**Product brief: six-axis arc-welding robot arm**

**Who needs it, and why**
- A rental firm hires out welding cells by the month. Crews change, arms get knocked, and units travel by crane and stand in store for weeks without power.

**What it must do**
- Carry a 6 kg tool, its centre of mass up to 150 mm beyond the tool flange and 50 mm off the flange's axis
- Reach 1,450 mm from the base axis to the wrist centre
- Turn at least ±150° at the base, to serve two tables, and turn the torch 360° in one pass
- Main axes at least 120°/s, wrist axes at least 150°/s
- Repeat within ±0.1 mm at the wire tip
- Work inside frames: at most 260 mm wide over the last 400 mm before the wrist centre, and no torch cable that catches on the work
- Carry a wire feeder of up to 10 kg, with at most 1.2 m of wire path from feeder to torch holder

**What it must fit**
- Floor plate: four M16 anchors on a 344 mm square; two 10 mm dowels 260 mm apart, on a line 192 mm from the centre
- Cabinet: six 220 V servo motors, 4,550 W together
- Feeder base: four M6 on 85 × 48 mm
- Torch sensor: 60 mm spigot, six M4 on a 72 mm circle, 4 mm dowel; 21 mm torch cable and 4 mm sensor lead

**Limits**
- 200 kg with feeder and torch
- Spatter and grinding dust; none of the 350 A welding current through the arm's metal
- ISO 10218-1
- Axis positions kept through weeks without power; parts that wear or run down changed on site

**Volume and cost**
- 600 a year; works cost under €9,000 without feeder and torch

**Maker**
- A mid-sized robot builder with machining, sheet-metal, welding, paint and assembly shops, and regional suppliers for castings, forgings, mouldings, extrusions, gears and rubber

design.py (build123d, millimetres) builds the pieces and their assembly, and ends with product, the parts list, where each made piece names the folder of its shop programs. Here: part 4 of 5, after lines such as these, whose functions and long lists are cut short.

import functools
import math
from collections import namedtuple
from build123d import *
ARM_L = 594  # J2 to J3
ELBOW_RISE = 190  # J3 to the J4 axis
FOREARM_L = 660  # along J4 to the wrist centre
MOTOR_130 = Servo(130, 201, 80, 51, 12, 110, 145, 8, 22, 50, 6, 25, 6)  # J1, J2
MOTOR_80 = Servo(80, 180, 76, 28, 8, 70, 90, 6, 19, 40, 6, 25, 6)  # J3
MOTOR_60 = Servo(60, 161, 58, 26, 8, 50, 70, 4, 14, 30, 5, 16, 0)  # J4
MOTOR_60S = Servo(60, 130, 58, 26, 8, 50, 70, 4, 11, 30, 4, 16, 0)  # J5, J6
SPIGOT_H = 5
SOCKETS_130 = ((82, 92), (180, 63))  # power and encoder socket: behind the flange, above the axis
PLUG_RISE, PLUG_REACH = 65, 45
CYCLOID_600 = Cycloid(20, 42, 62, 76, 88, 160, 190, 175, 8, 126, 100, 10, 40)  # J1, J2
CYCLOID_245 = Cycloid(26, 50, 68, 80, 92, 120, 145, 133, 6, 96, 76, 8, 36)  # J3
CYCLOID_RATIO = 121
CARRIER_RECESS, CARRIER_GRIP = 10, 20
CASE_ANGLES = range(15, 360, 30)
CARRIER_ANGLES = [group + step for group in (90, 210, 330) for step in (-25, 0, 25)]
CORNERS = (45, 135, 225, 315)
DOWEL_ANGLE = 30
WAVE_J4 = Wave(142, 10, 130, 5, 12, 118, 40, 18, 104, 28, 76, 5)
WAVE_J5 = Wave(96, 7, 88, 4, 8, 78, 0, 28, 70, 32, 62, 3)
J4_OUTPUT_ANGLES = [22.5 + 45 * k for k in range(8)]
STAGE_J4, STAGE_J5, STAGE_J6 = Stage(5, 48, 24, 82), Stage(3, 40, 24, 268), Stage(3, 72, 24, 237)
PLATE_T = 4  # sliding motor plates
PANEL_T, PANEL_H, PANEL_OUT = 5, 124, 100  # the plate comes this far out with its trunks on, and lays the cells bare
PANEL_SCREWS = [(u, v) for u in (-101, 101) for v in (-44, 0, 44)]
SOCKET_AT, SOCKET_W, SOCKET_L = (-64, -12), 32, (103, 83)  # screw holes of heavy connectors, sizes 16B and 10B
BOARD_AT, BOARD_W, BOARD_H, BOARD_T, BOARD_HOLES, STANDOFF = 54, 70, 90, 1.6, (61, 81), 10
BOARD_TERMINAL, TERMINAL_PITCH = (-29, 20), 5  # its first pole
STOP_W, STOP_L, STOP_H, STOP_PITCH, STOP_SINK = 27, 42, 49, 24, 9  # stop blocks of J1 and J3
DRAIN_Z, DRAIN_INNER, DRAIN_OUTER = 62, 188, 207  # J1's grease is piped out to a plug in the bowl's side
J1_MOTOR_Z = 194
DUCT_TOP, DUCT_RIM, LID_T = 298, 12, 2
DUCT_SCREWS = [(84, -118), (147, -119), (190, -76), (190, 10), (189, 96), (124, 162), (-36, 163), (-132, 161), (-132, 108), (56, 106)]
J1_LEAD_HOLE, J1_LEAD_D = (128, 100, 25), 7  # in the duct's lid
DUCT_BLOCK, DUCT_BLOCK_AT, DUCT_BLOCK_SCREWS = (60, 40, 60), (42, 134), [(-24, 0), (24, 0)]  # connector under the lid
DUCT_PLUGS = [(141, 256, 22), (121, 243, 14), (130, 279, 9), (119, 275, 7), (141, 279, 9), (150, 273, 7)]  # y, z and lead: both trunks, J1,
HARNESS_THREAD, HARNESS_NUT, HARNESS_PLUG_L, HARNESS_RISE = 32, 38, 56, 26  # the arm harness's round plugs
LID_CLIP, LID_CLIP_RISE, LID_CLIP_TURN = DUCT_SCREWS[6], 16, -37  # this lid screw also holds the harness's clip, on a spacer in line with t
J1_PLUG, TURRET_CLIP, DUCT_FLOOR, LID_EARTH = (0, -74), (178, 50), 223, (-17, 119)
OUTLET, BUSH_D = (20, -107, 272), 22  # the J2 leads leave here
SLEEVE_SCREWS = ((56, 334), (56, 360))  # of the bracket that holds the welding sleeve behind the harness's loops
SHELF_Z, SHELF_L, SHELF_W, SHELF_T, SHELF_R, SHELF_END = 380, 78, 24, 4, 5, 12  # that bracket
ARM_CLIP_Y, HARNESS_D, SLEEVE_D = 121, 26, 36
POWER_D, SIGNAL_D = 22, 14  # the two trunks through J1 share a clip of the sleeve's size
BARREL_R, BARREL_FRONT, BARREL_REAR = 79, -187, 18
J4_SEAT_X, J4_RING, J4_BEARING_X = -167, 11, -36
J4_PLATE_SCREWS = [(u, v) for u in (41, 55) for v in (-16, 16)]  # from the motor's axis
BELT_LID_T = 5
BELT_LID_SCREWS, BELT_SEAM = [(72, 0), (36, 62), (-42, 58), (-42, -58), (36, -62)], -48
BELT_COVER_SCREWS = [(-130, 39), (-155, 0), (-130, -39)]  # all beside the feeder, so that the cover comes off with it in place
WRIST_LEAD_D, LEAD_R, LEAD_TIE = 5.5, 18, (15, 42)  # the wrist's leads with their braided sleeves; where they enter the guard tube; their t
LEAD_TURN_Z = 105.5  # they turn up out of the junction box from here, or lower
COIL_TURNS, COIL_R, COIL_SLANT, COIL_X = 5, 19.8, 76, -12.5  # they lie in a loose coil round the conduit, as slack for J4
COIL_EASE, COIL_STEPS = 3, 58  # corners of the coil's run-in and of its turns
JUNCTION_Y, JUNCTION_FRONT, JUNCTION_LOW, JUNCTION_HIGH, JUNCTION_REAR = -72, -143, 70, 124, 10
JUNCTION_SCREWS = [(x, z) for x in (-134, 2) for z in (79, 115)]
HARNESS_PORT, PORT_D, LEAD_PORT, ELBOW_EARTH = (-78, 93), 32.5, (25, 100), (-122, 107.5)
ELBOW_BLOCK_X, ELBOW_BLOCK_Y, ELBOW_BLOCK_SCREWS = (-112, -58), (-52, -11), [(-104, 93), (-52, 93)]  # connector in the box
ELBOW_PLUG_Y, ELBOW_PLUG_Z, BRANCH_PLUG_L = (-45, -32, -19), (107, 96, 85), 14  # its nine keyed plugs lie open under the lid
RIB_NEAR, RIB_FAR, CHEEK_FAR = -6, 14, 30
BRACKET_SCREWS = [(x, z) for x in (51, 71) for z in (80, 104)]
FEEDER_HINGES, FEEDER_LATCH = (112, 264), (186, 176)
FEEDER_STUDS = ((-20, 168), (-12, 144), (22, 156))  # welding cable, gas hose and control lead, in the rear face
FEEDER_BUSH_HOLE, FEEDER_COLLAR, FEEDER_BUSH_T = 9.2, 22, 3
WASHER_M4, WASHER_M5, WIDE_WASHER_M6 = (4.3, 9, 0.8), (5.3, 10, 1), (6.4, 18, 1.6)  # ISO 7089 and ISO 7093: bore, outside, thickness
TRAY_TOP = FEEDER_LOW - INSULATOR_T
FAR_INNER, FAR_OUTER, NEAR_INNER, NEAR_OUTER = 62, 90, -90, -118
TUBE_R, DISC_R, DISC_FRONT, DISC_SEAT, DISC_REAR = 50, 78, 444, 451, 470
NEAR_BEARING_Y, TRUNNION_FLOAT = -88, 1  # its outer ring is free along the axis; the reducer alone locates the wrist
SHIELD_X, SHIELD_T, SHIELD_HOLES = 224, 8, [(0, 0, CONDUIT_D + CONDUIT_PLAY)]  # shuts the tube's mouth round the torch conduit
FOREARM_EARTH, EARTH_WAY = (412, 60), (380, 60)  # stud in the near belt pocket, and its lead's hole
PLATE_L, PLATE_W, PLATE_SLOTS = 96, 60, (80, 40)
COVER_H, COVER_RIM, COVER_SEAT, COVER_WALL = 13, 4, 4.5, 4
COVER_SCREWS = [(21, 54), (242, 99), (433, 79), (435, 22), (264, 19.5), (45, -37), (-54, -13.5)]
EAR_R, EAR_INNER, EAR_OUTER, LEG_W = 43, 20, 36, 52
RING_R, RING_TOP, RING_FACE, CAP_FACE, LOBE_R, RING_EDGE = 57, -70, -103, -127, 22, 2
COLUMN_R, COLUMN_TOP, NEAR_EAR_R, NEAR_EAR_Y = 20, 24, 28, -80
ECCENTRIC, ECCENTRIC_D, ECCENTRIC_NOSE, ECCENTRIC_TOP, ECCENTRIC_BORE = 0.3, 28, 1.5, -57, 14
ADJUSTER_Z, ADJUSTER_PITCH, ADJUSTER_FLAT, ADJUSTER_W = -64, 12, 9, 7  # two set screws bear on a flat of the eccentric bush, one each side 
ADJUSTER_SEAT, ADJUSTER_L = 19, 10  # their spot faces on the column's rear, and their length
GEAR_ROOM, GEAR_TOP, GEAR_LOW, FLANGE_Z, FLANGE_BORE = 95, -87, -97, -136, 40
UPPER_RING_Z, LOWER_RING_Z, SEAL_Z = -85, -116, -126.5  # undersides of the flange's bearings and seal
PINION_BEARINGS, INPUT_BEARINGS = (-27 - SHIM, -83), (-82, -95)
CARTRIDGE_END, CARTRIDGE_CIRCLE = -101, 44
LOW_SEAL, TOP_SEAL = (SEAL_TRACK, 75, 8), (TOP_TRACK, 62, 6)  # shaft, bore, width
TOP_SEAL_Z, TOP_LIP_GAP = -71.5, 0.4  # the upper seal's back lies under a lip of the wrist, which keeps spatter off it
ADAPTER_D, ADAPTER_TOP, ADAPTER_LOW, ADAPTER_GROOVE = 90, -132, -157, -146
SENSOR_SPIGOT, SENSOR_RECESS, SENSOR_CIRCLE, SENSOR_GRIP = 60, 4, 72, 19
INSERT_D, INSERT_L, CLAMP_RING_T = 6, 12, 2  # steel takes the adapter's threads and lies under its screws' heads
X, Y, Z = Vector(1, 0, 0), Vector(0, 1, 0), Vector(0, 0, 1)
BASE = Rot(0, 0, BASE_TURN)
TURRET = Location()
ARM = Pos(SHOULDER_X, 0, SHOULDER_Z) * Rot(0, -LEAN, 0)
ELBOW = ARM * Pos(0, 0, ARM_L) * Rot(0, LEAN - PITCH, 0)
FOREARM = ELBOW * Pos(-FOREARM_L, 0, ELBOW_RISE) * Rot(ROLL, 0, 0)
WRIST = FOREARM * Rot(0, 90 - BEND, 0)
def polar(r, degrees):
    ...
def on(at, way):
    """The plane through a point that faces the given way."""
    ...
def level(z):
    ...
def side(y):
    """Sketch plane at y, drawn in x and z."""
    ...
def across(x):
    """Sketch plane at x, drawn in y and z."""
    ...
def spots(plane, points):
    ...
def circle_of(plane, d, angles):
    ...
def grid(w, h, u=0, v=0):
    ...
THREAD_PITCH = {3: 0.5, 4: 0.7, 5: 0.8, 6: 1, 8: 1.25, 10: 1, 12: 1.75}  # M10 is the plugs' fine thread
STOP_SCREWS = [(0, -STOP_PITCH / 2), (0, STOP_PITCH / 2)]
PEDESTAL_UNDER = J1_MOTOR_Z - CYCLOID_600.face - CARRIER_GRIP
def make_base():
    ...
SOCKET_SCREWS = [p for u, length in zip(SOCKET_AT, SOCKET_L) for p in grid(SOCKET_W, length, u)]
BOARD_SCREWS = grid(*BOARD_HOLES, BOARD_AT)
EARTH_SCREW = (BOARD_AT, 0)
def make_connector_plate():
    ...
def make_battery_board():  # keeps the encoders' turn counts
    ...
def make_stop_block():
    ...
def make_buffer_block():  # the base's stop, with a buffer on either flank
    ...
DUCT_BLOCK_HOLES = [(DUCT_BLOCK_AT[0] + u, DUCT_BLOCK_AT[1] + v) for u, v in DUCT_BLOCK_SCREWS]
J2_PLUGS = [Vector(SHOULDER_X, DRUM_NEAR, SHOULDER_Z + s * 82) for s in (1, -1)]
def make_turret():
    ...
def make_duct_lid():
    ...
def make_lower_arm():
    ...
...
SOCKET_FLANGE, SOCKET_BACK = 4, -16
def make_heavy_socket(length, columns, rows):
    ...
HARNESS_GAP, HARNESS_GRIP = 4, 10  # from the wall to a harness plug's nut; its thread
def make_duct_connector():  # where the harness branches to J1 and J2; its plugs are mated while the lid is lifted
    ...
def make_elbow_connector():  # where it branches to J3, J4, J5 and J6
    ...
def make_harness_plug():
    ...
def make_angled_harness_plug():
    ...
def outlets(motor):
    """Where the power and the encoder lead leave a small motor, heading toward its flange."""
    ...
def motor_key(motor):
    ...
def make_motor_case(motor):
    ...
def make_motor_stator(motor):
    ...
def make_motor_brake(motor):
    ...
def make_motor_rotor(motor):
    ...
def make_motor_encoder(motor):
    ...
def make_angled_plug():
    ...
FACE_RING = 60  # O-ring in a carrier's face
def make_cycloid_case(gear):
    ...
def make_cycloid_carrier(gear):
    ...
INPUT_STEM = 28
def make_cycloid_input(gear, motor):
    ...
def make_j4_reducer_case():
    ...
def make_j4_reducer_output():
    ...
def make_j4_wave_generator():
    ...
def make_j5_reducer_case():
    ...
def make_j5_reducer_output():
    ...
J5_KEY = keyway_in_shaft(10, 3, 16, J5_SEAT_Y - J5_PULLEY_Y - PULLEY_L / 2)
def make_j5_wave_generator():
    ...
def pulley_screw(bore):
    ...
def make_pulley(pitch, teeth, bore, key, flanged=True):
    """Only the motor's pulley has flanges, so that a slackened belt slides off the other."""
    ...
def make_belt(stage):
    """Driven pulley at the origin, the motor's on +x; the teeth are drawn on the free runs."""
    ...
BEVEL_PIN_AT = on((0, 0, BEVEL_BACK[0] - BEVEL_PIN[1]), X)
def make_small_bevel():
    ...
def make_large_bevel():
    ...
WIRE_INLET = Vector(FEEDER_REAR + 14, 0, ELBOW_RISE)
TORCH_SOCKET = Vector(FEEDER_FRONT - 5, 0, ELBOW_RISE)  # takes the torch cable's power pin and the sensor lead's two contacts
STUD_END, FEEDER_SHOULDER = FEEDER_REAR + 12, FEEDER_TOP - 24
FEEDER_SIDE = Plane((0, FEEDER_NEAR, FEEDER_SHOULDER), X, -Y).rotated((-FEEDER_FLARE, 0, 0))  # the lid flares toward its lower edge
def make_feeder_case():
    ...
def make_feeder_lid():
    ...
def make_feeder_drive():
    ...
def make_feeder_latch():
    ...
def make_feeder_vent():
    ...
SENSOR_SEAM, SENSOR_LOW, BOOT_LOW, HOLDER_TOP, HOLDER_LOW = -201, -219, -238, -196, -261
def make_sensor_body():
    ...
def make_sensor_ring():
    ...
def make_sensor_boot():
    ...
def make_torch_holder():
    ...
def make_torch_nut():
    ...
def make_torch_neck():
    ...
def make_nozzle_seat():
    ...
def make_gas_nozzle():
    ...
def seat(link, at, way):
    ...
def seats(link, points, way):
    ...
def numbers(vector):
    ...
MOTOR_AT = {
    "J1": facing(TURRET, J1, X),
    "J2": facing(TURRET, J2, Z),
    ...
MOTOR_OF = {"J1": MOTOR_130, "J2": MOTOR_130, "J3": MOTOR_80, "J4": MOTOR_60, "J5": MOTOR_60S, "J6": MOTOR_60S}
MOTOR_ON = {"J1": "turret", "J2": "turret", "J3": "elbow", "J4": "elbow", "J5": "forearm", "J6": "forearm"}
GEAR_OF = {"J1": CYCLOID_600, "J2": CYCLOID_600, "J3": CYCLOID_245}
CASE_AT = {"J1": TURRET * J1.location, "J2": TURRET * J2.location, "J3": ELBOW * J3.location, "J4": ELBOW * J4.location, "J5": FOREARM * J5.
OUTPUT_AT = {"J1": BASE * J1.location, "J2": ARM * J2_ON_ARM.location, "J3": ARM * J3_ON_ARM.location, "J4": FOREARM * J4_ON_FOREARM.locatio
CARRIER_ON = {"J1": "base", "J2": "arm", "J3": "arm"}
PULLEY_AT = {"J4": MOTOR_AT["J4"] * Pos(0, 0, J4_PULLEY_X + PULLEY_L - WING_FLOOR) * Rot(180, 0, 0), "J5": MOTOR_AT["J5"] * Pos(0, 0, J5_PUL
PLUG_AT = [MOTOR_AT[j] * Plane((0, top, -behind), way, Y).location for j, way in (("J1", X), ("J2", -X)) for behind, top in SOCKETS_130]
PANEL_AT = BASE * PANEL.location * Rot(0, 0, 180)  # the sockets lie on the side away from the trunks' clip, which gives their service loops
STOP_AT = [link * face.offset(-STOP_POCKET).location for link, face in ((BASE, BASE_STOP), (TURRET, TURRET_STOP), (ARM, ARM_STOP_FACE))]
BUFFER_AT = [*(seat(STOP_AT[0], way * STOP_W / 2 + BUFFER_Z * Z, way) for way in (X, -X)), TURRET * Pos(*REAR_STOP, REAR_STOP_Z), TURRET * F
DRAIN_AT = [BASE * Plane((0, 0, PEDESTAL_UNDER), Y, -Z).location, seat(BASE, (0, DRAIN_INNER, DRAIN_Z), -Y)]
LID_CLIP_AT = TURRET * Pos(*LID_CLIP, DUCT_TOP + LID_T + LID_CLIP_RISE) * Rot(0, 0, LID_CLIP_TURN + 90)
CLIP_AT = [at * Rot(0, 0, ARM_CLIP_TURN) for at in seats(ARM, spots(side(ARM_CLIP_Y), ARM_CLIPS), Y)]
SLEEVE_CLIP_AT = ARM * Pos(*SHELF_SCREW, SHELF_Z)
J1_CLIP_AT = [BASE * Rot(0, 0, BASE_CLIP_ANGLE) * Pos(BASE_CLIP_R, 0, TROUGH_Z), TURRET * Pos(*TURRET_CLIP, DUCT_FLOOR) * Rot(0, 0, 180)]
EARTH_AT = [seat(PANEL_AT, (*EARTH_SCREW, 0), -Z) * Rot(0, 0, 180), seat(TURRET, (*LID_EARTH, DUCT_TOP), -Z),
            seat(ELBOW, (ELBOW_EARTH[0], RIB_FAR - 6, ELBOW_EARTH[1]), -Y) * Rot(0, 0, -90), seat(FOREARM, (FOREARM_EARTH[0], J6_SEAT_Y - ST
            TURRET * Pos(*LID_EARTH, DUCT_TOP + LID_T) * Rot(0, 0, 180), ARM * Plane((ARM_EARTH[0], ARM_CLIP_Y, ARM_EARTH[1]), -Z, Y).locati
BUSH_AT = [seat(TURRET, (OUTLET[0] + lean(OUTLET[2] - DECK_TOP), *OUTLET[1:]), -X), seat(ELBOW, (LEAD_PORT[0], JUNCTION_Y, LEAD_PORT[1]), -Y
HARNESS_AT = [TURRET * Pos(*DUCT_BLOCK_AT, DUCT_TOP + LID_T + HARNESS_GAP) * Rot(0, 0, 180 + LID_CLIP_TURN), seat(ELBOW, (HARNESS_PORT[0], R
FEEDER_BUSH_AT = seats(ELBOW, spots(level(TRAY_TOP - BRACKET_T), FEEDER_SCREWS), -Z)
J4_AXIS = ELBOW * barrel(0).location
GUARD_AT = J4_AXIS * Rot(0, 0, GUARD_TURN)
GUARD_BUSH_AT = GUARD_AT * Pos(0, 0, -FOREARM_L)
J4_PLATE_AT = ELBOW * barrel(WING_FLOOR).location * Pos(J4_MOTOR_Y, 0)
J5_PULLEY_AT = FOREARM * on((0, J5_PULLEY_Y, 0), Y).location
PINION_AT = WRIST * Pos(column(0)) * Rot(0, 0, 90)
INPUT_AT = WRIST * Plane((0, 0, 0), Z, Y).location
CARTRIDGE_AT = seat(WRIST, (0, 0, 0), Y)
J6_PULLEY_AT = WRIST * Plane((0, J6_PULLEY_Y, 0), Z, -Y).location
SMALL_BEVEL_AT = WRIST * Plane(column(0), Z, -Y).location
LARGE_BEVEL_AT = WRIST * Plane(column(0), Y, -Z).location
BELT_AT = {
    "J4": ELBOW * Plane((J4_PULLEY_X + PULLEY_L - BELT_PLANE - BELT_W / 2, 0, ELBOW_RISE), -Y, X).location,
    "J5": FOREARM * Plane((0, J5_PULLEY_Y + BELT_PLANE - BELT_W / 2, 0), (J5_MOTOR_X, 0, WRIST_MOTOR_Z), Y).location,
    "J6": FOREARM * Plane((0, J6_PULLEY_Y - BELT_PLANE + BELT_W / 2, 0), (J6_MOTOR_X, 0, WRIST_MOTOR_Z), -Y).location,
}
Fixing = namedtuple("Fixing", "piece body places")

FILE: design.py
def ring_of(place, z, d, angles, way=Z):
    return seats(place, circle_of(level(z), d, angles), way)


def on_face(place, z, points, way=Z):
    return seats(place, spots(level(z), points), way)


def in_keyway(place, keyway):
    return [place * Plane((keyway.plane.origin.X, 0, (keyway.nodes[0][1] + keyway.nodes[1][1]) / 2), Z, X).location]


def motor_fixings(j):
    motor, at = MOTOR_OF[j], MOTOR_AT[j]
    return {
        f"{j} motor": Fixing(f"Screw M{motor.screw}x{ {8: 20, 6: 16, 4: 12}[motor.screw]}", MOTOR_ON[j], ring_of(at, -motor.flange, motor.circle, CORNERS, -Z)),
        f"{j} motor key": Fixing(f"Key {motor.key}x{motor.key_l}", f"{j} rotor", in_keyway(at, motor_key(motor))),
    }


def cycloid_fixings(j):
    gear, motor, case, carrier = GEAR_OF[j], MOTOR_OF[j], CASE_AT[j], OUTPUT_AT[j]
    return {
        f"{j} case": Fixing(f"Screw M{gear.screw}x{ {8: 35, 6: 30}[gear.screw]}", MOTOR_ON[j], ring_of(case, gear.head, gear.circle, CASE_ANGLES)),
        f"{j} carrier": Fixing(f"Screw M{gear.carrier_screw}x35", CARRIER_ON[j], ring_of(carrier, gear.face + CARRIER_GRIP, gear.carrier_circle, CARRIER_ANGLES)),
        f"{j} dowel": Fixing("Dowel 6x16", CARRIER_ON[j], ring_of(carrier, gear.face + 8.5, gear.carrier_circle, [DOWEL_ANGLE], -Z)),
        f"{j} input": Fixing("Screw M6x40", f"{j} rotor", [case * Pos(0, 0, motor.shaft_l + INPUT_STEM)]),
        f"{j} case ring": Fixing(f"O-ring {gear.body - 3}", MOTOR_ON[j], [case * Pos(0, 0, gear.seat - 8)]),
        f"{j} motor ring": Fixing(f"O-ring {motor.spigot - 3}", MOTOR_ON[j], [case * Pos(0, 0, SPIGOT_H / 2)]),
        f"{j} face ring": Fixing(f"O-ring {FACE_RING}", CARRIER_ON[j], [carrier * Pos(0, 0, gear.face - O_DEPTH + O_CORD / 2)]),
    }


def belt_fixings(j, plate, slots, length):
    return {
        f"{j} plate washers": Fixing("Washer M4", MOTOR_ON[j], on_face(plate, PLATE_T, slots)),
        f"{j} plate": Fixing(f"Screw M4x{length}", MOTOR_ON[j], on_face(plate, PLATE_T + WASHER_M4[2], slots)),
        f"{j} motor pulley": Fixing("Set screw M4x6", f"{j} rotor", [PULLEY_AT[j] * pulley_screw(MOTOR_OF[j].shaft).location]),
    }


FIXINGS = {
    **{name: fixing for j in MOTOR_OF for name, fixing in motor_fixings(j).items()},
    **{name: fixing for j in GEAR_OF for name, fixing in cycloid_fixings(j).items()},
    **belt_fixings("J4", J4_PLATE_AT, J4_PLATE_SCREWS, 12),
    **belt_fixings("J5", MOTOR_AT["J5"], grid(*PLATE_SLOTS), 12),
    **belt_fixings("J6", MOTOR_AT["J6"], grid(*PLATE_SLOTS), 12),
    **{f"{body} stop": Fixing("Screw M8x55", body, on_face(at, STOP_H - STOP_SINK, STOP_SCREWS)) for body, at in zip(("base", "turret", "arm"), STOP_AT)},
    "J1 drain": Fixing("Grease plug", "base", [seat(BASE, (0, DRAIN_OUTER, DRAIN_Z), Y)]),
    "J2 and J3 outlets": Fixing("Grease plug", "arm", [OUTPUT_AT[j] * Pos(0, 0, GEAR_OF[j].face + CARRIER_GRIP) for j in ("J2", "J3")]),
    "J6 plugs": Fixing("Set screw M5x6", "wrist", [WRIST * p.offset(-0.5).location for p in WRIST_PLUGS]),
    "J1 fill": Fixing("Grease plug", "turret", on_face(TURRET, J1_MOTOR_Z, [J1_PLUG])),
    "J2 plugs": Fixing("Grease plug", "turret", seats(TURRET, [p + Y for p in J2_PLUGS], -Y)),
    "J3 plugs": Fixing("Grease plug", "elbow", seats(ELBOW, J3_PLUGS, -Y)),
    "panel": Fixing("Screw M5x12", "base", on_face(PANEL_AT, PANEL_T, PANEL_SCREWS)),
    "sockets": Fixing("Screw M4x8", "base", on_face(PANEL_AT, PANEL_T + SOCKET_FLANGE, SOCKET_SCREWS)),
    "standoffs": Fixing("Standoff", "base", on_face(PANEL_AT, 0, BOARD_SCREWS, -Z)),
    "board": Fixing("Screw M3x6", "base", on_face(PANEL_AT, -STANDOFF - BOARD_T, BOARD_SCREWS, -Z)),
    "earth": Fixing("Screw M5x6", "base", on_face(PANEL_AT, -0.8, [EARTH_SCREW], -Z)),
    "base clip": Fixing("Screw M6x12", "base", [J1_CLIP_AT[0] * Pos(0, 0, 2)]),
    "turret clip": Fixing("Screw M6x8", "turret", [J1_CLIP_AT[1] * Pos(0, 0, 2)]),
    "lid earth": Fixing("Screw M5x12", "turret", [EARTH_AT[4] * Pos(0, 0, 0.8)]),
    "lid earth nut": Fixing("Nut M5", "turret", [EARTH_AT[1] * Pos(0, 0, 0.8)]),
    **{f"{body} earth": Fixing("Screw M5x6", body, [at * Pos(0, 0, 0.8)]) for body, at in (("elbow", EARTH_AT[2]), ("forearm", EARTH_AT[3]), ("arm", EARTH_AT[5]))},
    "duct lid": Fixing("Screw M5x10", "turret", on_face(TURRET, DUCT_TOP + LID_T, [p for p in DUCT_SCREWS if p != LID_CLIP])),
    "lid clip": Fixing("Screw M5x30", "turret", [LID_CLIP_AT * Pos(0, 0, 2 + WASHER_M5[2])]),
    "lid clip washer": Fixing("Washer M5", "turret", [LID_CLIP_AT * Pos(0, 0, 2)]),
    "duct connector": Fixing("Screw M4x10", "turret", on_face(TURRET, DUCT_TOP + LID_T, DUCT_BLOCK_HOLES)),
    "clips": Fixing("Screw M6x12", "arm", [at * Pos(0, 0, 2) for at in CLIP_AT]),
    "sleeve bracket": Fixing("Screw M6x12", "arm", seats(ARM, spots(side(ARM_CLIP_Y + SHELF_T), SLEEVE_SCREWS), Y)),
    "sleeve clip washer": Fixing("Washer M5", "arm", [SLEEVE_CLIP_AT * Pos(0, 0, 2)]),
    "sleeve clip": Fixing("Screw M5x20", "arm", [SLEEVE_CLIP_AT * Pos(0, 0, 2 + WASHER_M5[2])]),
    "sleeve clip nut": Fixing("Nut M5", "arm", [SLEEVE_CLIP_AT * on((0, 0, -SHELF_T), -Z).location]),
    "elbow connector": Fixing("Screw M4x12", "elbow", seats(ELBOW, spots(side(RIB_FAR - 2), ELBOW_BLOCK_SCREWS), Y)),
    "junction lid": Fixing("Screw M4x8", "elbow", seats(ELBOW, spots(side(JUNCTION_Y - LID_T), JUNCTION_SCREWS), -Y)),
    "belt lid": Fixing("Screw M4x12", "elbow", on_face(J4_AXIS, BARREL_REAR + BELT_LID_T, BELT_LID_SCREWS)),
    "belt cover": Fixing("Screw M4x12", "elbow", on_face(J4_AXIS, BARREL_REAR + BELT_LID_T, BELT_COVER_SCREWS)),
    "guard flange": Fixing("Screw M4x20", "elbow", on_face(J4_AXIS, GUARD_BACK, GUARD_SCREWS)),
    "bracket": Fixing("Screw M6x16", "elbow", seats(ELBOW, spots(side(BRACKET_Y), BRACKET_SCREWS), -Y)),
    # 3 N m only: 2.5 kN a screw, which its washer spreads to 13 MPa on the bush's collar
    "feeder washers": Fixing("Wide washer M6", "elbow", [at * Pos(0, 0, FEEDER_BUSH_T) for at in FEEDER_BUSH_AT]),
    "feeder": Fixing("Screw M6x20", "elbow", [at * Pos(0, 0, FEEDER_BUSH_T + WIDE_WASHER_M6[2]) for at in FEEDER_BUSH_AT]),
    "J4 case": Fixing("Screw M5x20", "elbow", ring_of(CASE_AT["J4"], WAVE_J4.flange_t, WAVE_J4.circle, CASE_ANGLES)),
    "J4 stub": Fixing("Set screw M5x6", "J4 input", [J4_AXIS * p.offset(-0.5).location for p in STUB_SCREWS]),
    # a 350 mm bit reaches these through the mouth of the cable's tube, with the wrist motors out
    "J4 output": Fixing("Screw M5x25", "forearm", ring_of(OUTPUT_AT["J4"], J4_ON_FOREARM.origin.X - DISC_SEAT, WAVE_J4.output_circle, J4_OUTPUT_ANGLES)),
    "J4 dowel": Fixing("Dowel 5x12", "forearm", ring_of(OUTPUT_AT["J4"], WAVE_J4.face + 6.5, WAVE_J4.output_circle, [0], -Z)),
    "J5 case": Fixing("Screw M4x16", "forearm", ring_of(CASE_AT["J5"], -WAVE_J5.flange_t, WAVE_J5.circle, J5_CASE_ANGLES, -Z)),
    "J5 key": Fixing("Key 3x16", "J5 input", in_keyway(CASE_AT["J5"], J5_KEY)),
    "J5 pulley": Fixing("Set screw M4x6", "J5 input", [J5_PULLEY_AT * pulley_screw(10).location]),
    "J5 output": Fixing("Screw M3x20", "wrist", seats(WRIST, spots(side(EAR_INNER), EAR_SCREWS), -Y)),
    "J5 dowel": Fixing("Dowel 4x12", "wrist", ring_of(OUTPUT_AT["J5"], WAVE_J5.face + 6.5, WAVE_J5.output_circle, [270], -Z)),
    "far cover": Fixing("Screw M4x12", "forearm", seats(FOREARM, spots(side(FAR_OUTER + COVER_SEAT), COVER_SCREWS), Y)),
    "near cover": Fixing("Screw M4x12", "forearm", seats(FOREARM, spots(side(NEAR_OUTER - COVER_SEAT), COVER_SCREWS), -Y)),
    "cartridge": Fixing("Screw M4x25", "wrist", on_face(CARTRIDGE_AT, CARTRIDGE_END + CARTRIDGE_SINK, CARTRIDGE_SCREWS, -Z)),
    "J6 key": Fixing("Key 3x16", "J6 input", in_keyway(INPUT_AT, INPUT_CUTS["keyway"])),
    "J6 pulley": Fixing("Set screw M4x6", "J6 input", [J6_PULLEY_AT * pulley_screw(10).location]),
    "large bevel": Fixing("Key 3x10", "J6 pinion", in_keyway(PINION_AT, PINION_CUTS["keyway"])),
    "cap dowel": Fixing("Dowel 4x12", "wrist", on_face(WRIST, RING_FACE + 6.5, [CAP_DOWEL], -Z)),
    "adjusters": Fixing(f"Set screw M4x{ADJUSTER_L}", "wrist", seats(WRIST, spots(across(ECCENTRIC + ADJUSTER_FLAT + ADJUSTER_L), ADJUSTERS), X)),
    "wrist cap": Fixing("Screw M4x35", "wrist", on_face(WRIST, CAP_FACE, CAP_SCREWS, -Z)),  # on a bead of anaerobic flange sealant, inside the screws and round the eccentric seat
    # The adapter's and the sensor's screws take 2 N m only: 2.5 kN each, 11 MPa under the clamp ring, and half of what draws an insert out.
    "adapter": Fixing("Screw M4x16", "flange", on_face(WRIST, CLAMP_SEAT - CLAMP_RING_T, TOOL_SCREWS, -Z)),
    "inserts": Fixing("Thread insert M4", "flange", on_face(WRIST, ADAPTER_LOW, SENSOR_SCREWS, -Z)),  # flush, so that the sensor bears on them; locked with epoxy
    "tool dowel": Fixing("Dowel 4x12", "flange", on_face(WRIST, FLANGE_Z + 6.5, [TOOL_DOWEL], -Z)),
    "sensor dowel": Fixing("Dowel 4x12", "flange", on_face(WRIST, ADAPTER_LOW + 6.5, [SENSOR_DOWEL], -Z)),
    "sensor": Fixing("Screw M4x30", "flange", on_face(WRIST, ADAPTER_LOW - SENSOR_GRIP, SENSOR_SCREWS, -Z)),
}


def places(piece):
    return [at for fixing in FIXINGS.values() if fixing.piece == piece for at in fixing.places]


def copies(name):
    """The copies of a set, as the assembly numbers them."""
    piece, before = FIXINGS[name].piece, list(FIXINGS.values())[:list(FIXINGS).index(name)]
    first = sum(len(fixing.places) for fixing in before if fixing.piece == piece)
    return [f"{piece}-{first + k + 1}" for k in range(len(FIXINGS[name].places))]


# Ball bearings: size, place, the bodies of the inner and of the outer ring
Bearing = namedtuple("Bearing", "size at inner outer")
BEARING_SIZES = {"6900": (10, 22, 6), "6901": (12, 24, 6), "6810": (50, 65, 7), "6812": (60, 78, 10), "6816": (80, 100, 10)}
BEARINGS = {
    "J4 pulley": Bearing("6816", J4_AXIS * Pos(0, 0, J4_BEARING_X), "J4 input", "elbow"),
    "trunnion": Bearing("6812", CARTRIDGE_AT * Pos(0, 0, NEAR_BEARING_Y - 10), "wrist", "forearm"),
    "input front": Bearing("6900", CARTRIDGE_AT * Pos(0, 0, INPUT_BEARINGS[0]), "J6 input", "wrist"),
    "input rear": Bearing("6900", CARTRIDGE_AT * Pos(0, 0, INPUT_BEARINGS[1] - 6), "J6 input", "wrist"),
    "pinion top": Bearing("6900", PINION_AT * Pos(0, 0, PINION_BEARINGS[0]), "J6 pinion", "wrist"),
    "pinion low": Bearing("6901", PINION_AT * Pos(0, 0, PINION_BEARINGS[1]), "J6 pinion", "wrist"),
    "flange top": Bearing("6810", WRIST * Pos(0, 0, UPPER_RING_Z), "flange", "wrist"),
    "flange low": Bearing("6812", WRIST * Pos(0, 0, LOWER_RING_Z), "flange", "wrist"),
}


def races(size, make):
    return [bearing.at * make(*BEARING_SIZES[size]) for bearing in BEARINGS.values() if bearing.size == size]


def rings(name):
    size = BEARINGS[name].size
    number = [key for key, bearing in BEARINGS.items() if bearing.size == size].index(name) + 1
    return [f"Bearing {size} inner ring-{number}", f"Bearing {size} outer ring-{number}"]


def motors(motor, make):
    return [MOTOR_AT[j] * make(motor) for j in MOTOR_OF if MOTOR_OF[j] is motor]


# ================================================================ cables, as corners on the links that hold them
RUBBER, EARTH, BEND_RADIUS = "black rubber", "#9ab526 plastic", 3.2
LINKS = {"base": BASE, "floor": Location(), "turret": TURRET, "arm": ARM, "elbow": ELBOW, "forearm": FOREARM, "wrist": WRIST, "flange": WRIST}


def held(link, *points):
    return [("base" if link == "floor" else link, (LINKS[link] * Pos(Vector(p))).position) for p in points]


def fixed(link, place, *points):
    return [(link, (place * Pos(Vector(p))).position) for p in points]


def cable(d, finish, *runs, laced=False):
    """Each corner is rounded as widely as its two legs allow, up to a radius of 3.2 diameters on thin leads and of 400 on thick or laced ones."""
    corners = [corner for run in runs for corner in run]
    legs = [b[1] - a[1] for a, b in zip(corners, corners[1:])]
    half = [0, *(math.tan(math.radians(a.get_angle(b)) / 2) for a, b in zip(legs, legs[1:])), 0]
    room = [leg.length / (half[k] + half[k + 1] + 1e-9) for k, leg in enumerate(legs)]
    through = [(corners[0][0], corners[0][1], legs[0])]
    for k in range(1, len(legs)):
        reach = half[k] * min(room[k - 1], room[k], max(BEND_RADIUS * d, 400 if laced or d >= 7 else 0))
        through += [(corners[k][0], corners[k][1] + leg.normalized() * s * reach, leg) for leg, s in ((legs[k - 1], -1), (legs[k], 1))]
    through.append((corners[-1][0], corners[-1][1], legs[-1]))
    kept = [p for k, p in enumerate(through) if k in (0, len(through) - 1) or (p[1] - through[k - 1][1]).length > 0.5 and (p[1] - through[-1][1]).length > 0.5]
    return {"d": d, "finish": finish, "through": [[body, numbers(at), numbers(way.normalized())] for body, at, way in kept]}


def plug_end(k, lead=0):
    return fixed("turret", PLUG_AT[k], *([(PLUG_REACH + lead, 0, PLUG_RISE)] if lead else []), (PLUG_REACH, 0, PLUG_RISE))


def outlet_end(j, k, lead):
    at = outlets(MOTOR_OF[j])[k]
    return fixed(MOTOR_ON[j], MOTOR_AT[j], at + lead * Z, at)


def clip_way(link, clip, d, *steps):
    return fixed(link, clip, *(clip_centre(d) - step * Y for step in steps))


def branch_plug(column, row, *leads):
    """A lead's start at the elbow connector."""
    return held("elbow", *((ELBOW_BLOCK_X[1] + BRANCH_PLUG_L + lead, ELBOW_PLUG_Y[column], ELBOW_PLUG_Z[row]) for lead in (0, *leads)))

def coil(lateral):
    """One of the leads that lie side by side round the torch conduit. J4's 170 degrees each way only draw the coil in to 18 mm
    or open it to 22 mm of radius, between conduit and guard tube, so the leads bend a little and are hardly twisted."""
    shares, wall = [(k + 0.5) / COIL_EASE for k in range(COIL_EASE)], (GUARD_BORE - WRIST_LEAD_D) / 2
    slants = [COIL_SLANT * share for share in (*shares, *[1] * COIL_STEPS, *shares[::-1])]
    radii = [*(LEAD_R + (COIL_R - LEAD_R) * share for share in shares), *[COIL_R] * COIL_STEPS, *(COIL_R + (wall - COIL_R) * (share / shares[-1]) ** 2 for share in shares)]
    step = COIL_TURNS * math.tau * COIL_R / sum(polar(1, slant)[1] for slant in slants)
    angle, x = -math.degrees(math.acos(lateral / LEAD_R)), COIL_X + lateral * math.tan(math.radians(COIL_SLANT / 2))
    corners = [(*polar(LEAD_R, angle), GUARD_BACK + 7), (*polar(LEAD_R, angle), x)]
    for slant, r in zip(slants, radii):
        forward, sideways = polar(step, slant)
        angle, x = angle + math.degrees(sideways / COIL_R), x - forward
        corners.append((*polar(r / math.cos(sideways / COIL_R / 2), angle), x))
    return [*corners, (*polar(wall, angle), TIE_X - FOREARM_L - 14)]


def through_j4(column, row, lateral):
    """From its plug over the guard flange, where it is tied, and by the coil to the tie on the forearm's side."""
    turns, under = coil(lateral), min(ELBOW_PLUG_Z[row], LEAD_TURN_Z)
    return [*branch_plug(column, row, 8), *held("elbow", (-14, lateral - 25, under), (10.5, lateral - 25, under)),
            *fixed("elbow", GUARD_AT, (lateral, -66, 10.8), (lateral, -50, GUARD_BACK + 3), *turns[:COIL_STEPS // 2]), *fixed("forearm", GUARD_AT, *turns[COIL_STEPS // 2:])]


def wrist_lead(j, k, plug, lateral, lead, *forearm):
    return cable(WRIST_LEAD_D, RUBBER, through_j4(*plug, lateral), held("forearm", *forearm), outlet_end(j, k, lead))


def socket_end(k, lead):
    return fixed("base", PANEL_AT, *((SOCKET_AT[k], 0, PANEL_T + SOCKET_BACK - step) for step in (0, lead)))


def round_j1(link, *corners):
    return held(link, *((*polar(r, angle), z) for r, angle, z in corners))


def cables():
    plug = [(DUCT_BLOCK_AT[0] + DUCT_BLOCK[0] / 2 + BRANCH_PLUG_L, y, z) for y, z, _ in DUCT_PLUGS]
    low, high = (at * Pos(clip_centre(SLEEVE_D)) for at in J1_CLIP_AT)
    stud = [Vector(STUD_END, y, z) for y, z in FEEDER_STUDS]
    mouth = Vector(122, 0, 1000)  # of the supply's sleeve
    return [
        # Sockets to the turret's connector, in greased wear sleeves: by a service loop for the plate to the clip, along the trough's floor, up in a U of 66 mm radius and back under the mouth.
        # The U rolls round the trough at less than half of J1's speed, so the trunks neither slide on the floor nor draw tight.
        cable(POWER_D, RUBBER, socket_end(0, 30), held("base", (117, 101, 50), (97, -9, 33)), fixed("base", low, *((0, y, -SIGNAL_D / 2) for y in (57, 0, -45))),
              round_j1("base", (168, -104, 28), (164, -138, 28), (168, -192, 27)), round_j1("turret", (148, 188, 159), (150, 252, 154), (123, 290, 150), (118, 322, 244)),
              fixed("turret", high, *((-SIGNAL_D / 2, y, 0) for y in (52, -91))), held("turret", plug[0])),
        cable(SIGNAL_D, RUBBER, socket_end(1, 23), held("base", (184, 76, 101), (122, 7, 100), (155, -60, 70)), fixed("base", low, *((0, y, POWER_D / 2) for y in (30, 0, -50))),
              round_j1("base", (190, -102, 46), (192, -138, 24), (190, -186, 24)), round_j1("turret", (185, 204, 150), (186, 250, 150), (172, 290, 140), (156, 326, 124), (111, 354, 124)),
              fixed("turret", high, *((POWER_D / 2, y, 0) for y in (55, 0, -71))), held("turret", plug[1])),
        # J1's grease drain
        cable(8, "#e8e4d8 plastic", fixed("base", DRAIN_AT[0], (20, 0, PEDESTAL_UNDER - DRAIN_Z)), fixed("base", DRAIN_AT[1], (0, 0, 22))),
        *(cable(2, colour, fixed("base", PANEL_AT, (BOARD_AT + BOARD_TERMINAL[0] - 4, v, -STANDOFF - BOARD_T - 4), (BOARD_AT - 44, v, -STANDOFF - BOARD_T - 4), (BOARD_AT - 46, v, -32), (SOCKET_AT[1] + 8, v, -32), (SOCKET_AT[1] + 8, v, PANEL_T + SOCKET_BACK)))
          for colour, v in (("red plastic", BOARD_TERMINAL[1]), ("black plastic", BOARD_TERMINAL[1] + TERMINAL_PITCH))),
        cable(3, EARTH, fixed("base", PANEL_AT, (EARTH_SCREW[0] - 21, 0, -2.8), (10, 0, -2.8), (10, -24, -36), (SOCKET_AT[0], -24, -36), (SOCKET_AT[0], -24, PANEL_T + SOCKET_BACK))),
        cable(3, EARTH, fixed("turret", EARTH_AT[1], (21, 0, 2.8), (DUCT_BLOCK_AT[0] - DUCT_BLOCK[0] / 2 - LID_EARTH[0], 0, 2.8))),
        # the lower arm's earth lead, laced to the harness over J2
        cable(3, EARTH, fixed("turret", EARTH_AT[4], (21, 0, 2.8), (40, 0, 2.8)), held("turret", (-77, 275, 325), (-46, 368, 343)), held("arm", (317, 406, 12), (-18, 148, 138)),
              fixed("arm", EARTH_AT[5], (44, 0, 2.8), (21, 0, 2.8)), laced=True),
        cable(3, EARTH, fixed("elbow", EARTH_AT[2], (21, 0, 2.8), (31, 0, 2.8), (29, -4, 22), (18, -6, 44)), held("elbow", (ELBOW_BLOCK_X[0], -44, 96))),
        cable(3, EARTH, through_j4(0, 0, -11.4), held("forearm", (412, -34, 16), (404, -72, 46), (EARTH_WAY[0], -72, EARTH_WAY[1])),
              fixed("forearm", EARTH_AT[3], (FOREARM_EARTH[0] - EARTH_WAY[0], 0, 2.8), (21, 0, 2.8))),
        # J1 and J2: power with brake, and encoder
        cable(9, RUBBER, held("turret", plug[2], (130, 128, 278)), plug_end(0, 52)),
        cable(J1_LEAD_D, RUBBER, held("turret", plug[3], (*J1_LEAD_HOLE[:2], 274), (*J1_LEAD_HOLE[:2], 303)), plug_end(1, J1_LEAD_HOLE[1] - PLUG_REACH)),
        cable(9, RUBBER, held("turret", plug[4], (132, 140, 277), (182, 90, 277), (182, -72, 277), (142, OUTLET[1], OUTLET[2] + 3.5), (-24, OUTLET[1], OUTLET[2] + 3.5), (-52, -178, 278), (2, -216, 300), (14, -218, 410), (-46, -184, 540)), plug_end(2, 42)),
        cable(7, RUBBER, held("turret", plug[5], (128, 150, 269), (182, 94, 267), (182, -72, 267), (142, OUTLET[1], OUTLET[2] - 4.6), (-18, OUTLET[1], OUTLET[2] - 4.6), (-44, -172, 270), (10, -220, 294), (16, -228, 405), (-44, -228, 520)), plug_end(3, 36)),
        cable(2, RUBBER, held("turret", (-6, -228, 387), (18, -235, 387), (22, -226, 388), (17, -208, 389), (3, -212, 390), (9, -231, 390))),  # a tie holds the two J2 leads together
        # Round the shoulder, up the lower arm and round the elbow to the junction box. The loops, 730 over J2 and 560 over J3,
        # bow out from the arm as the joints fold, and keep three and a half diameters of radius from stop to stop.
        cable(HARNESS_D, RUBBER, fixed("turret", HARNESS_AT[0], (HARNESS_PLUG_L, 0, HARNESS_RISE + 1)), clip_way("turret", LID_CLIP_AT, HARNESS_D, 10, -53),
              held("turret", (-50, 382, 315)), held("arm", (262, 345, 31)), clip_way("arm", CLIP_AT[0], HARNESS_D, -74, 0), clip_way("arm", CLIP_AT[1], HARNESS_D, 0, 150),
              held("arm", (50, 168, ARM_L - 10)), fixed("elbow", HARNESS_AT[1], (0, 0, HARNESS_PLUG_L + 95), (0, 0, HARNESS_PLUG_L))),
        # J3
        *(cable(d, "#4a5a6a rubber", branch_plug(0, k + 1), held("elbow", (x, -57, ELBOW_PLUG_Z[k + 1]), (x, -57, 47), (x - 7 - k, -92, 49 - 4 * k), (-48 - 8 * k, -104 + 2 * k, 38 - 15 * k)), outlet_end("J3", k, lead))
          for k, d, x, lead in ((0, 7, -22, 44), (1, 5, -31, 66))),
        # J4, with the spare length of its leads in a loop
        *(cable(6, RUBBER, branch_plug(1 + k, 2, 12), held("elbow", (-8, -27 - 1.5 * s, 89), (LEAD_PORT[0] - s, -30 - s, 95), (LEAD_PORT[0] - s, -108 - s, 101), (52 - s, -112 + s, 52), (160, -112 + s, 12), (172, -118 + s, 54), (58, -124 + s, 72), (12, -120 + s, 128), (-66, -112 + s, 130), (-100 + 4 * s, -106 + s, 126)),
                outlet_end("J4", k, 20)) for k, s in ((0, 3.5), (1, -3.5))),
        # J5 and J6, each with a service loop in the forearm's tube: its motor comes right out with the plugs on
        wrist_lead("J5", 0, (2, 1), 4.4, 38, (260, 4, -38), (260, 38, -10), (334, 38, 3)),
        wrist_lead("J5", 1, (2, 0), 10.1, 50, (290, 10, -26), (290, 32, 5), (347, 24, 16)),
        wrist_lead("J6", 0, (1, 1), -7, 13, (298, -20, -32), (299, -39, 4), (398, -41, -13), (398, -10, 16), (298, -49, 23)),
        wrist_lead("J6", 1, (1, 0), -1.3, 34, (250, -2, -42), (250, -31, -11), (345, -11, -22), (347, -36, 10), (281, -35, 7)),
        # torch cable with wire, current and gas, and the collision sensor's lead beside it, both in the torch conduit
        cable(21, RUBBER, held("elbow", TORCH_SOCKET + 2.2 * Y, (-100, 2.2, ELBOW_RISE)), held("forearm", (226, 2.2, 0), (196, 2.2, 0), (116, 0, 43)), held("wrist", (0, 0, 52)), held("flange", (0, 0, HOLDER_TOP))),
        cable(4, "#c9b9a6 plastic", held("elbow", TORCH_SOCKET - 10.6 * Y, (-100, -10.6, ELBOW_RISE)), held("forearm", (212, -10.6, 0), (190, -15, 8), (150, -15, 26), (90, -15, 38), (40, -15, 32)), held("wrist", (0, -14, 8)), held("flange", (0, -13, HOLDER_TOP))),
        # wire conduit; welding cable, gas hose and control lead, which go on in one sleeve
        cable(12, "#d8323c plastic", held("elbow", WIRE_INLET, WIRE_INLET + 140 * X), held("floor", (450, 0, 1290), (690, 0, 1060), (810, 0, 800), (925, 0, 470), (990, 0, 7), (1200, 0, 7))),
        cable(18, RUBBER, held("elbow", stud[0], stud[0] + 112 * X), held("floor", (200, -14, 1175), mouth + Vector(4, -7, 0))),
        cable(11, "#d8323c plastic", held("elbow", stud[1], stud[1] + 50 * X), held("floor", (128, -20, 1235), (165, -20, 1150), mouth + Vector(-9, -2, 3))),
        cable(9, RUBBER, held("elbow", stud[2], stud[2] + 80 * X), held("floor", (195, 14, 1160), mouth + Vector(1, 10, 0))),
        cable(SLEEVE_D, "#1c2026 fabric", held("floor", mouth, (90, 9, 921), (187, 317, 807), (-11, 440, 1027)), clip_way("arm", SLEEVE_CLIP_AT, SLEEVE_D, -58, 0, 134),
              held("floor", (92, 96, 624), (572, 104, 232), (760, 0, 19), (900, -220, 19))),
    ]


if __name__ == "__main__":
    assembly = Compound(children=[
        BASE * make_base(),  # Base-1
        PANEL_AT * make_connector_plate(),  # Connector plate-1
        seat(PANEL_AT, (BOARD_AT, 0, -STANDOFF), -Z) * make_battery_board(),  # Battery board-1
        PANEL_AT * Pos(SOCKET_AT[0], 0, PANEL_T) * make_heavy_socket(SOCKET_L[0], 3, 6),  # Power socket-1
        PANEL_AT * Pos(SOCKET_AT[1], 0, PANEL_T) * make_heavy_socket(SOCKET_L[1], 6, 7),  # Signal socket-1
        *[at * make_ring_terminal() for at in EARTH_AT],  # Earth terminal
        *[at * make_cable_bush() for at in BUSH_AT],  # Cable bush
        HARNESS_AT[0] * make_angled_harness_plug(),  # Angled harness plug-1
        HARNESS_AT[1] * make_harness_plug(),  # Harness plug-1
        STOP_AT[0] * make_buffer_block(),  # Buffer block-1
        *[at * make_stop_block() for at in STOP_AT[1:]],  # Stop block
        *[at * make_buffer() for at in BUFFER_AT],  # Stop buffer
        DRAIN_AT[0] * make_drain_elbow(),  # Drain elbow-1
        DRAIN_AT[1] * make_drain_fitting(),  # Drain fitting-1
        TURRET * make_turret(),  # Turret-1
        TURRET * Pos(0, 0, DUCT_TOP) * make_duct_lid(),  # Duct lid-1
        TURRET * Pos(*DUCT_BLOCK_AT, DUCT_TOP) * make_duct_connector(),  # Duct connector-1
        TURRET * Pos(*J1_LEAD_HOLE[:2], DUCT_TOP) * make_grommet(),  # Grommet-1
        BASE * make_edge_trim(),  # Edge trim-1
        ARM * make_lower_arm(),  # Lower arm-1
        *[at * make_cable_clip(HARNESS_D) for at in (*CLIP_AT, LID_CLIP_AT)],  # Harness clip
        LID_CLIP_AT * Pos(0, 0, -LID_CLIP_RISE) * make_clip_spacer(),  # Clip spacer-1
        ARM * make_sleeve_bracket(),  # Sleeve bracket-1
        *[at * make_cable_clip(SLEEVE_D) for at in (SLEEVE_CLIP_AT, *J1_CLIP_AT)],  # Sleeve clip
        ELBOW * make_elbow(),  # Elbow-1
        ELBOW * make_elbow_connector(),  # Elbow connector-1
        ELBOW * side(JUNCTION_Y).location * make_junction_lid(),  # Junction lid-1
        J4_AXIS * Pos(0, 0, BARREL_REAR) * make_belt_lid(),  # Belt lid-1
        J4_AXIS * Pos(0, 0, BARREL_REAR) * make_belt_cover(),  # Belt cover-1
        J4_AXIS * make_guard_tube(),  # Guard tube-1
        J4_AXIS * make_torch_conduit(),  # Torch conduit-1
        *[J4_AXIS * Pos(0, 0, x) * Rot(0, 0, 180) * make_circlip(CONDUIT_CLIPS[0][2], 1.5, 3.5, 5) for x in (BARREL_REAR - 1.5, BARREL_REAR + BELT_LID_T)],  # Circlip 30
        J4_AXIS * make_guard_flange(),  # Guard flange-1
        GUARD_AT * make_lead_tie(),  # Lead tie-1
        J4_AXIS * make_j4_pulley_shaft(),  # J4 pulley shaft-1
        J4_PLATE_AT * make_j4_motor_plate(),  # J4 motor plate-1
        ELBOW * make_feeder_bracket(),  # Feeder bracket-1
        ELBOW * Pos(0, 0, TRAY_TOP) * make_feeder_insulator(),  # Feeder insulator-1
        *[at * make_feeder_bush() for at in FEEDER_BUSH_AT],  # Insulating bush
        FOREARM * make_forearm(),  # Forearm-1
        FOREARM * across(SHIELD_X).location * make_spatter_shield(),  # Spatter shield-1
        GUARD_BUSH_AT * make_guard_bush(),  # Guard bush-1
        GUARD_BUSH_AT * make_cable_tie(),  # Cable tie-1
        *[MOTOR_AT[j] * make_wrist_motor_plate() for j in ("J5", "J6")],  # Wrist motor plate
        FOREARM * Pos(0, FAR_OUTER, 0) * make_far_cover(),  # Far cover-1
        FOREARM * Pos(0, NEAR_OUTER, 0) * make_near_cover(),  # Near cover-1
        WRIST * make_wrist_body(),  # Wrist body-1
        CARTRIDGE_AT * make_cartridge(),  # Trunnion cartridge-1
        INPUT_AT * make_input_shaft(),  # J6 input shaft-1
        PINION_AT * make_pinion_shaft(),  # Pinion shaft-1
        CARTRIDGE_AT * Pos(0, 0, NEAR_EAR_Y) * make_cartridge_shim(),  # Cartridge shim-1
        WRIST * Pos(column(0) + ECCENTRIC * X) * make_eccentric_bush(),  # Eccentric bush-1
        PINION_AT * Pos(0, 0, PINION_BEARINGS[0] + 6) * make_bevel_shim(),  # Bevel shim-1
        SMALL_BEVEL_AT * BEVEL_PIN_AT.location * make_spring_pin(),  # Spring pin-1
        WRIST * make_flange(),  # Flange-1
        WRIST * make_wrist_cap(),  # Wrist cap-1
        WRIST * Pos(0, 0, LOWER_RING_Z) * make_shim(),  # Shim-1
        WRIST * make_torch_adapter(),  # Torch adapter-1
        WRIST * Pos(0, 0, CLAMP_SEAT - CLAMP_RING_T) * make_clamp_ring(),  # Clamp ring-1
        *motors(MOTOR_130, make_motor_case),  # Motor 1500 W case
        *motors(MOTOR_130, make_motor_stator),  # Motor 1500 W stator
        *motors(MOTOR_130, make_motor_rotor),  # Motor 1500 W rotor
        *motors(MOTOR_130, make_motor_brake),  # Motor 1500 W brake
        *motors(MOTOR_130, make_motor_encoder),  # Motor 1500 W encoder
        *motors(MOTOR_80, make_motor_case),  # Motor 750 W case
        *motors(MOTOR_80, make_motor_stator),  # Motor 750 W stator
        *motors(MOTOR_80, make_motor_rotor),  # Motor 750 W rotor
        *motors(MOTOR_80, make_motor_brake),  # Motor 750 W brake
        *motors(MOTOR_80, make_motor_encoder),  # Motor 750 W encoder
        *motors(MOTOR_60, make_motor_case),  # Motor 400 W case
        *motors(MOTOR_60, make_motor_stator),  # Motor 400 W stator
        *motors(MOTOR_60, make_motor_rotor),  # Motor 400 W rotor
        *motors(MOTOR_60, make_motor_brake),  # Motor 400 W brake
        *motors(MOTOR_60, make_motor_encoder),  # Motor 400 W encoder
        *motors(MOTOR_60S, make_motor_case),  # Motor 200 W case
        *motors(MOTOR_60S, make_motor_stator),  # Motor 200 W stator
        *motors(MOTOR_60S, make_motor_rotor),  # Motor 200 W rotor
        *motors(MOTOR_60S, make_motor_brake),  # Motor 200 W brake
        *motors(MOTOR_60S, make_motor_encoder),  # Motor 200 W encoder
        *[at * make_angled_plug() for at in PLUG_AT],  # Angled plug
        *[CASE_AT[j] * make_cycloid_case(CYCLOID_600) for j in ("J1", "J2")],  # Large reducer case
        *[OUTPUT_AT[j] * make_cycloid_carrier(CYCLOID_600) for j in ("J1", "J2")],  # Large reducer carrier
        *[MOTOR_AT[j] * make_cycloid_input(CYCLOID_600, MOTOR_130) for j in ("J1", "J2")],  # Large reducer input gear
        CASE_AT["J3"] * make_cycloid_case(CYCLOID_245),  # J3 reducer case-1
        OUTPUT_AT["J3"] * make_cycloid_carrier(CYCLOID_245),  # J3 reducer carrier-1
        MOTOR_AT["J3"] * make_cycloid_input(CYCLOID_245, MOTOR_80),  # J3 reducer input gear-1
        CASE_AT["J4"] * make_j4_reducer_case(),  # J4 reducer case-1
        OUTPUT_AT["J4"] * make_j4_reducer_output(),  # J4 flexspline-1
        CASE_AT["J4"] * make_j4_wave_generator(),  # J4 wave generator-1
        CASE_AT["J5"] * make_j5_reducer_case(),  # J5 reducer case-1
        OUTPUT_AT["J5"] * make_j5_reducer_output(),  # J5 flexspline-1
        CASE_AT["J5"] * make_j5_wave_generator(),  # J5 wave generator-1
        MOTOR_AT["J4"] * Pos(0, 0, SPIGOT_H) * make_pulley_spacer(),  # Pulley spacer-1
        PULLEY_AT["J4"] * make_pulley(STAGE_J4.pitch, STAGE_J4.driver, MOTOR_60.shaft, MOTOR_60.key),  # J4 motor pulley-1
        *[PULLEY_AT[j] * make_pulley(STAGE_J5.pitch, STAGE_J5.driver, MOTOR_60S.shaft, MOTOR_60S.key) for j in ("J5", "J6")],  # Wrist motor pulley
        J5_PULLEY_AT * make_pulley(STAGE_J5.pitch, STAGE_J5.driven, 10, 3, flanged=False),  # J5 pulley-1
        J6_PULLEY_AT * make_pulley(STAGE_J6.pitch, STAGE_J6.driven, 10, 3, flanged=False),  # J6 pulley-1
        BELT_AT["J4"] * make_belt(STAGE_J4),  # J4 belt-1
        BELT_AT["J5"] * make_belt(STAGE_J5),  # J5 belt-1
        BELT_AT["J6"] * make_belt(STAGE_J6),  # J6 belt-1
        SMALL_BEVEL_AT * make_small_bevel(),  # Small bevel gear-1
        LARGE_BEVEL_AT * make_large_bevel(),  # Large bevel gear-1
        *races("6900", make_inner_ring),  # Bearing 6900 inner ring
        *races("6900", make_outer_ring),  # Bearing 6900 outer ring
        *races("6901", make_inner_ring),  # Bearing 6901 inner ring
        *races("6901", make_outer_ring),  # Bearing 6901 outer ring
        *races("6810", make_inner_ring),  # Bearing 6810 inner ring
        *races("6810", make_outer_ring),  # Bearing 6810 outer ring
        *races("6812", make_inner_ring),  # Bearing 6812 inner ring
        *races("6812", make_outer_ring),  # Bearing 6812 outer ring
        *races("6816", make_inner_ring),  # Bearing 6816 inner ring
        *races("6816", make_outer_ring),  # Bearing 6816 outer ring
        J4_AXIS * Pos(0, 0, J4_CLIP[0]) * make_circlip(J4_CLIP[2], 2.5, 7.4, 8.2),  # Circlip 80-1
        *[at * make_circlip(9.6, 1, 1.8, 3.3) for at in (INPUT_AT * Pos(0, 0, INPUT_CLIP[0] + 0.1), PINION_AT * Pos(0, 0, PINION_CLIP[0]))],  # Circlip 10
        WRIST * Pos(0, 0, SEAL_Z) * make_shaft_seal(*LOW_SEAL),  # Shaft seal-1
        seat(WRIST, (0, 0, TOP_SEAL_Z), -Z) * make_shaft_seal(*TOP_SEAL),  # Upper shaft seal-1
        WRIST * Pos(column(COLUMN_TOP)) * make_sealing_cap(),  # Sealing cap-1
        ELBOW * make_feeder_case(),  # Feeder case-1
        ELBOW * make_feeder_lid(),  # Feeder lid-1
        ELBOW * make_feeder_drive(),  # Feeder drive-1
        ELBOW * FEEDER_SIDE.location * Pos(FEEDER_LATCH[0], FEEDER_LATCH[1] - FEEDER_SHOULDER) * make_feeder_latch(),  # Feeder latch-1
        ELBOW * make_feeder_vent(),  # Feeder vent-1
        WRIST * make_sensor_body(),  # Collision sensor-1
        WRIST * make_sensor_ring(),  # Sensor ring-1
        WRIST * make_sensor_boot(),  # Sensor boot-1
        WRIST * make_torch_holder(),  # Torch holder-1
        WRIST * make_torch_nut(),  # Torch nut-1
        WRIST * make_torch_neck(),  # Torch neck-1
        WRIST * make_nozzle_seat(),  # Nozzle seat-1
        WRIST * make_gas_nozzle(),  # Gas nozzle-1
        *[at * make_dowel(4, 12) for at in places("Dowel 4x12")],  # Dowel 4x12
        *[at * make_dowel(5, 12) for at in places("Dowel 5x12")],  # Dowel 5x12
        *[at * make_dowel(6, 16) for at in places("Dowel 6x16")],  # Dowel 6x16
        *[at * make_grease_plug() for at in places("Grease plug")],  # Grease plug
        *[at * make_key(3, 10) for at in places("Key 3x10")],  # Key 3x10
        *[at * make_key(3, 16) for at in places("Key 3x16")],  # Key 3x16
        *[at * make_key(4, 16) for at in places("Key 4x16")],  # Key 4x16
        *[at * make_key(5, 16) for at in places("Key 5x16")],  # Key 5x16
        *[at * make_key(6, 25) for at in places("Key 6x25")],  # Key 6x25
        *[at * make_nut() for at in places("Nut M5")],  # Nut M5
        *[at * make_o_ring(60) for at in places("O-ring 60")],  # O-ring 60
        *[at * make_o_ring(67) for at in places("O-ring 67")],  # O-ring 67
        *[at * make_o_ring(107) for at in places("O-ring 107")],  # O-ring 107
        *[at * make_o_ring(117) for at in places("O-ring 117")],  # O-ring 117
        *[at * make_o_ring(157) for at in places("O-ring 157")],  # O-ring 157
        *[at * make_screw(3, 6) for at in places("Screw M3x6")],  # Screw M3x6
        *[at * make_screw(3, 20) for at in places("Screw M3x20")],  # Screw M3x20
        *[at * make_screw(4, 8) for at in places("Screw M4x8")],  # Screw M4x8
        *[at * make_screw(4, 10) for at in places("Screw M4x10")],  # Screw M4x10
        *[at * make_screw(4, 12) for at in places("Screw M4x12")],  # Screw M4x12
        *[at * make_screw(4, 16) for at in places("Screw M4x16")],  # Screw M4x16
        *[at * make_screw(4, 20) for at in places("Screw M4x20")],  # Screw M4x20
        *[at * make_screw(4, 25) for at in places("Screw M4x25")],  # Screw M4x25
        *[at * make_screw(4, 30) for at in places("Screw M4x30")],  # Screw M4x30
        *[at * make_screw(4, 35) for at in places("Screw M4x35")],  # Screw M4x35
        *[at * make_screw(5, 6) for at in places("Screw M5x6")],  # Screw M5x6
        *[at * make_screw(5, 10) for at in places("Screw M5x10")],  # Screw M5x10
        *[at * make_screw(5, 12) for at in places("Screw M5x12")],  # Screw M5x12
        *[at * make_screw(5, 20) for at in places("Screw M5x20")],  # Screw M5x20
        *[at * make_screw(5, 25) for at in places("Screw M5x25")],  # Screw M5x25
        *[at * make_screw(5, 30) for at in places("Screw M5x30")],  # Screw M5x30
        *[at * make_screw(6, 8) for at in places("Screw M6x8")],  # Screw M6x8
        *[at * make_screw(6, 12) for at in places("Screw M6x12")],  # Screw M6x12

        *[at * make_screw(6, 16) for at in places("Screw M6x16")],  # Screw M6x16
        *[at * make_screw(6, 20) for at in places("Screw M6x20")],  # Screw M6x20
        *[at * make_screw(6, 30) for at in places("Screw M6x30")],  # Screw M6x30
        *[at * make_screw(6, 40) for at in places("Screw M6x40")],  # Screw M6x40
        *[at * make_screw(8, 20) for at in places("Screw M8x20")],  # Screw M8x20
        *[at * make_screw(8, 35) for at in places("Screw M8x35")],  # Screw M8x35
        *[at * make_screw(8, 55) for at in places("Screw M8x55")],  # Screw M8x55
        *[at * make_screw(10, 35) for at in places("Screw M10x35")],  # Screw M10x35
        *[at * make_set_screw(4, 6) for at in places("Set screw M4x6")],  # Set screw M4x6
        *[at * make_set_screw(4, ADJUSTER_L) for at in places("Set screw M4x10")],  # Set screw M4x10
        *[at * make_set_screw(5, 6) for at in places("Set screw M5x6")],  # Set screw M5x6
        *[at * make_standoff() for at in places("Standoff")],  # Standoff
        *[at * make_washer(*WASHER_M4) for at in places("Washer M4")],  # Washer M4
        *[at * make_washer(*WASHER_M5) for at in places("Washer M5")],  # Washer M5
        *[at * make_washer(*WIDE_WASHER_M6) for at in places("Wide washer M6")],  # Wide washer M6
        *[at * make_thread_insert() for at in places("Thread insert M4")],  # Thread insert M4
    ])

    BLUE, BLACK = "#1f2c9c paint", "black paint"
    PAINTED_OVER = [FIXINGS[name].piece for name in ("J5 output", "duct lid")]
    WATTS = {MOTOR_130: 1500, MOTOR_80: 750, MOTOR_60: 400, MOTOR_60S: 200}

    def made(folder, material, finish, **more):
        return {"folder": folder, "material": material, "finish": finish, **more}

    def bought(name, material, finish, grams, **more):
        return {"bought": name, "material": material, "finish": finish, "grams": grams, **more}

    def thread(d, start, end, male=False, pitch=None):
        return {"male": male, "d": d, "pitch": pitch or THREAD_PITCH[d], "from": numbers(start), "to": numbers(end)}

    def tapped(points, way, d, depth):
        return [thread(d, p, p - way * depth) for p in points]

    def harness_thread(start, way, male=False):
        return thread(HARNESS_THREAD, start, start + HARNESS_GRIP * way, male, 1.5)

    def motor_pieces(motor, torque, grams):
        seal = "shaft oil seal, " if motor in (MOTOR_130, MOTOR_80) else ""  # their shafts run in the reducers' grease rooms
        name = f"AC servo motor {WATTS[motor]} W 220 V, {motor.frame} frame, {torque}, with {seal}24 V brake, multi-turn absolute encoder and keyed sockets"
        stubs = [{"threads": [thread(25, Vector(0, top, -behind), Vector(0, top + 10, -behind), True, 1.5)]} if motor is MOTOR_130 else {} for behind, top in SOCKETS_130]
        shaft = {"threads": tapped([Z * motor.shaft_l], Z, motor.end_screw, 16)} if motor.end_screw else {}
        kinds = (("case", "aluminium", BLACK, stubs[0]), ("stator", "electrical steel", "copper", {}), ("rotor", "steel", "ground steel", shaft), ("brake", "steel", "zinc steel", {}),
                 ("encoder", "aluminium", BLACK if motor is MOTOR_130 else "#1c2c3c plastic", stubs[1]))
        return {f"Motor {WATTS[motor]} W {part}": bought(name, material, finish, g, **more) for (part, material, finish, more), g in zip(kinds, grams)}

    def cycloid_pieces(piece, gear, torque, grams):
        name = f"two-stage cycloidal reducer {CYCLOID_RATIO}:1, {torque} N m, with main bearings, oil seal and input gear"
        holes = tapped(circle_of(level(gear.face), gear.carrier_circle, CARRIER_ANGLES), Z, gear.carrier_screw, 18)
        return {f"{piece} case": bought(name, "steel", "blackened steel", grams[0]),
                f"{piece} carrier": bought(name, "steel", "ground steel", grams[1], threads=[{**t, "pitch": 1.5 if t["d"] == 10 else t["pitch"]} for t in holes]),
                f"{piece} input gear": bought(name, "hardened steel", "steel", grams[2])}
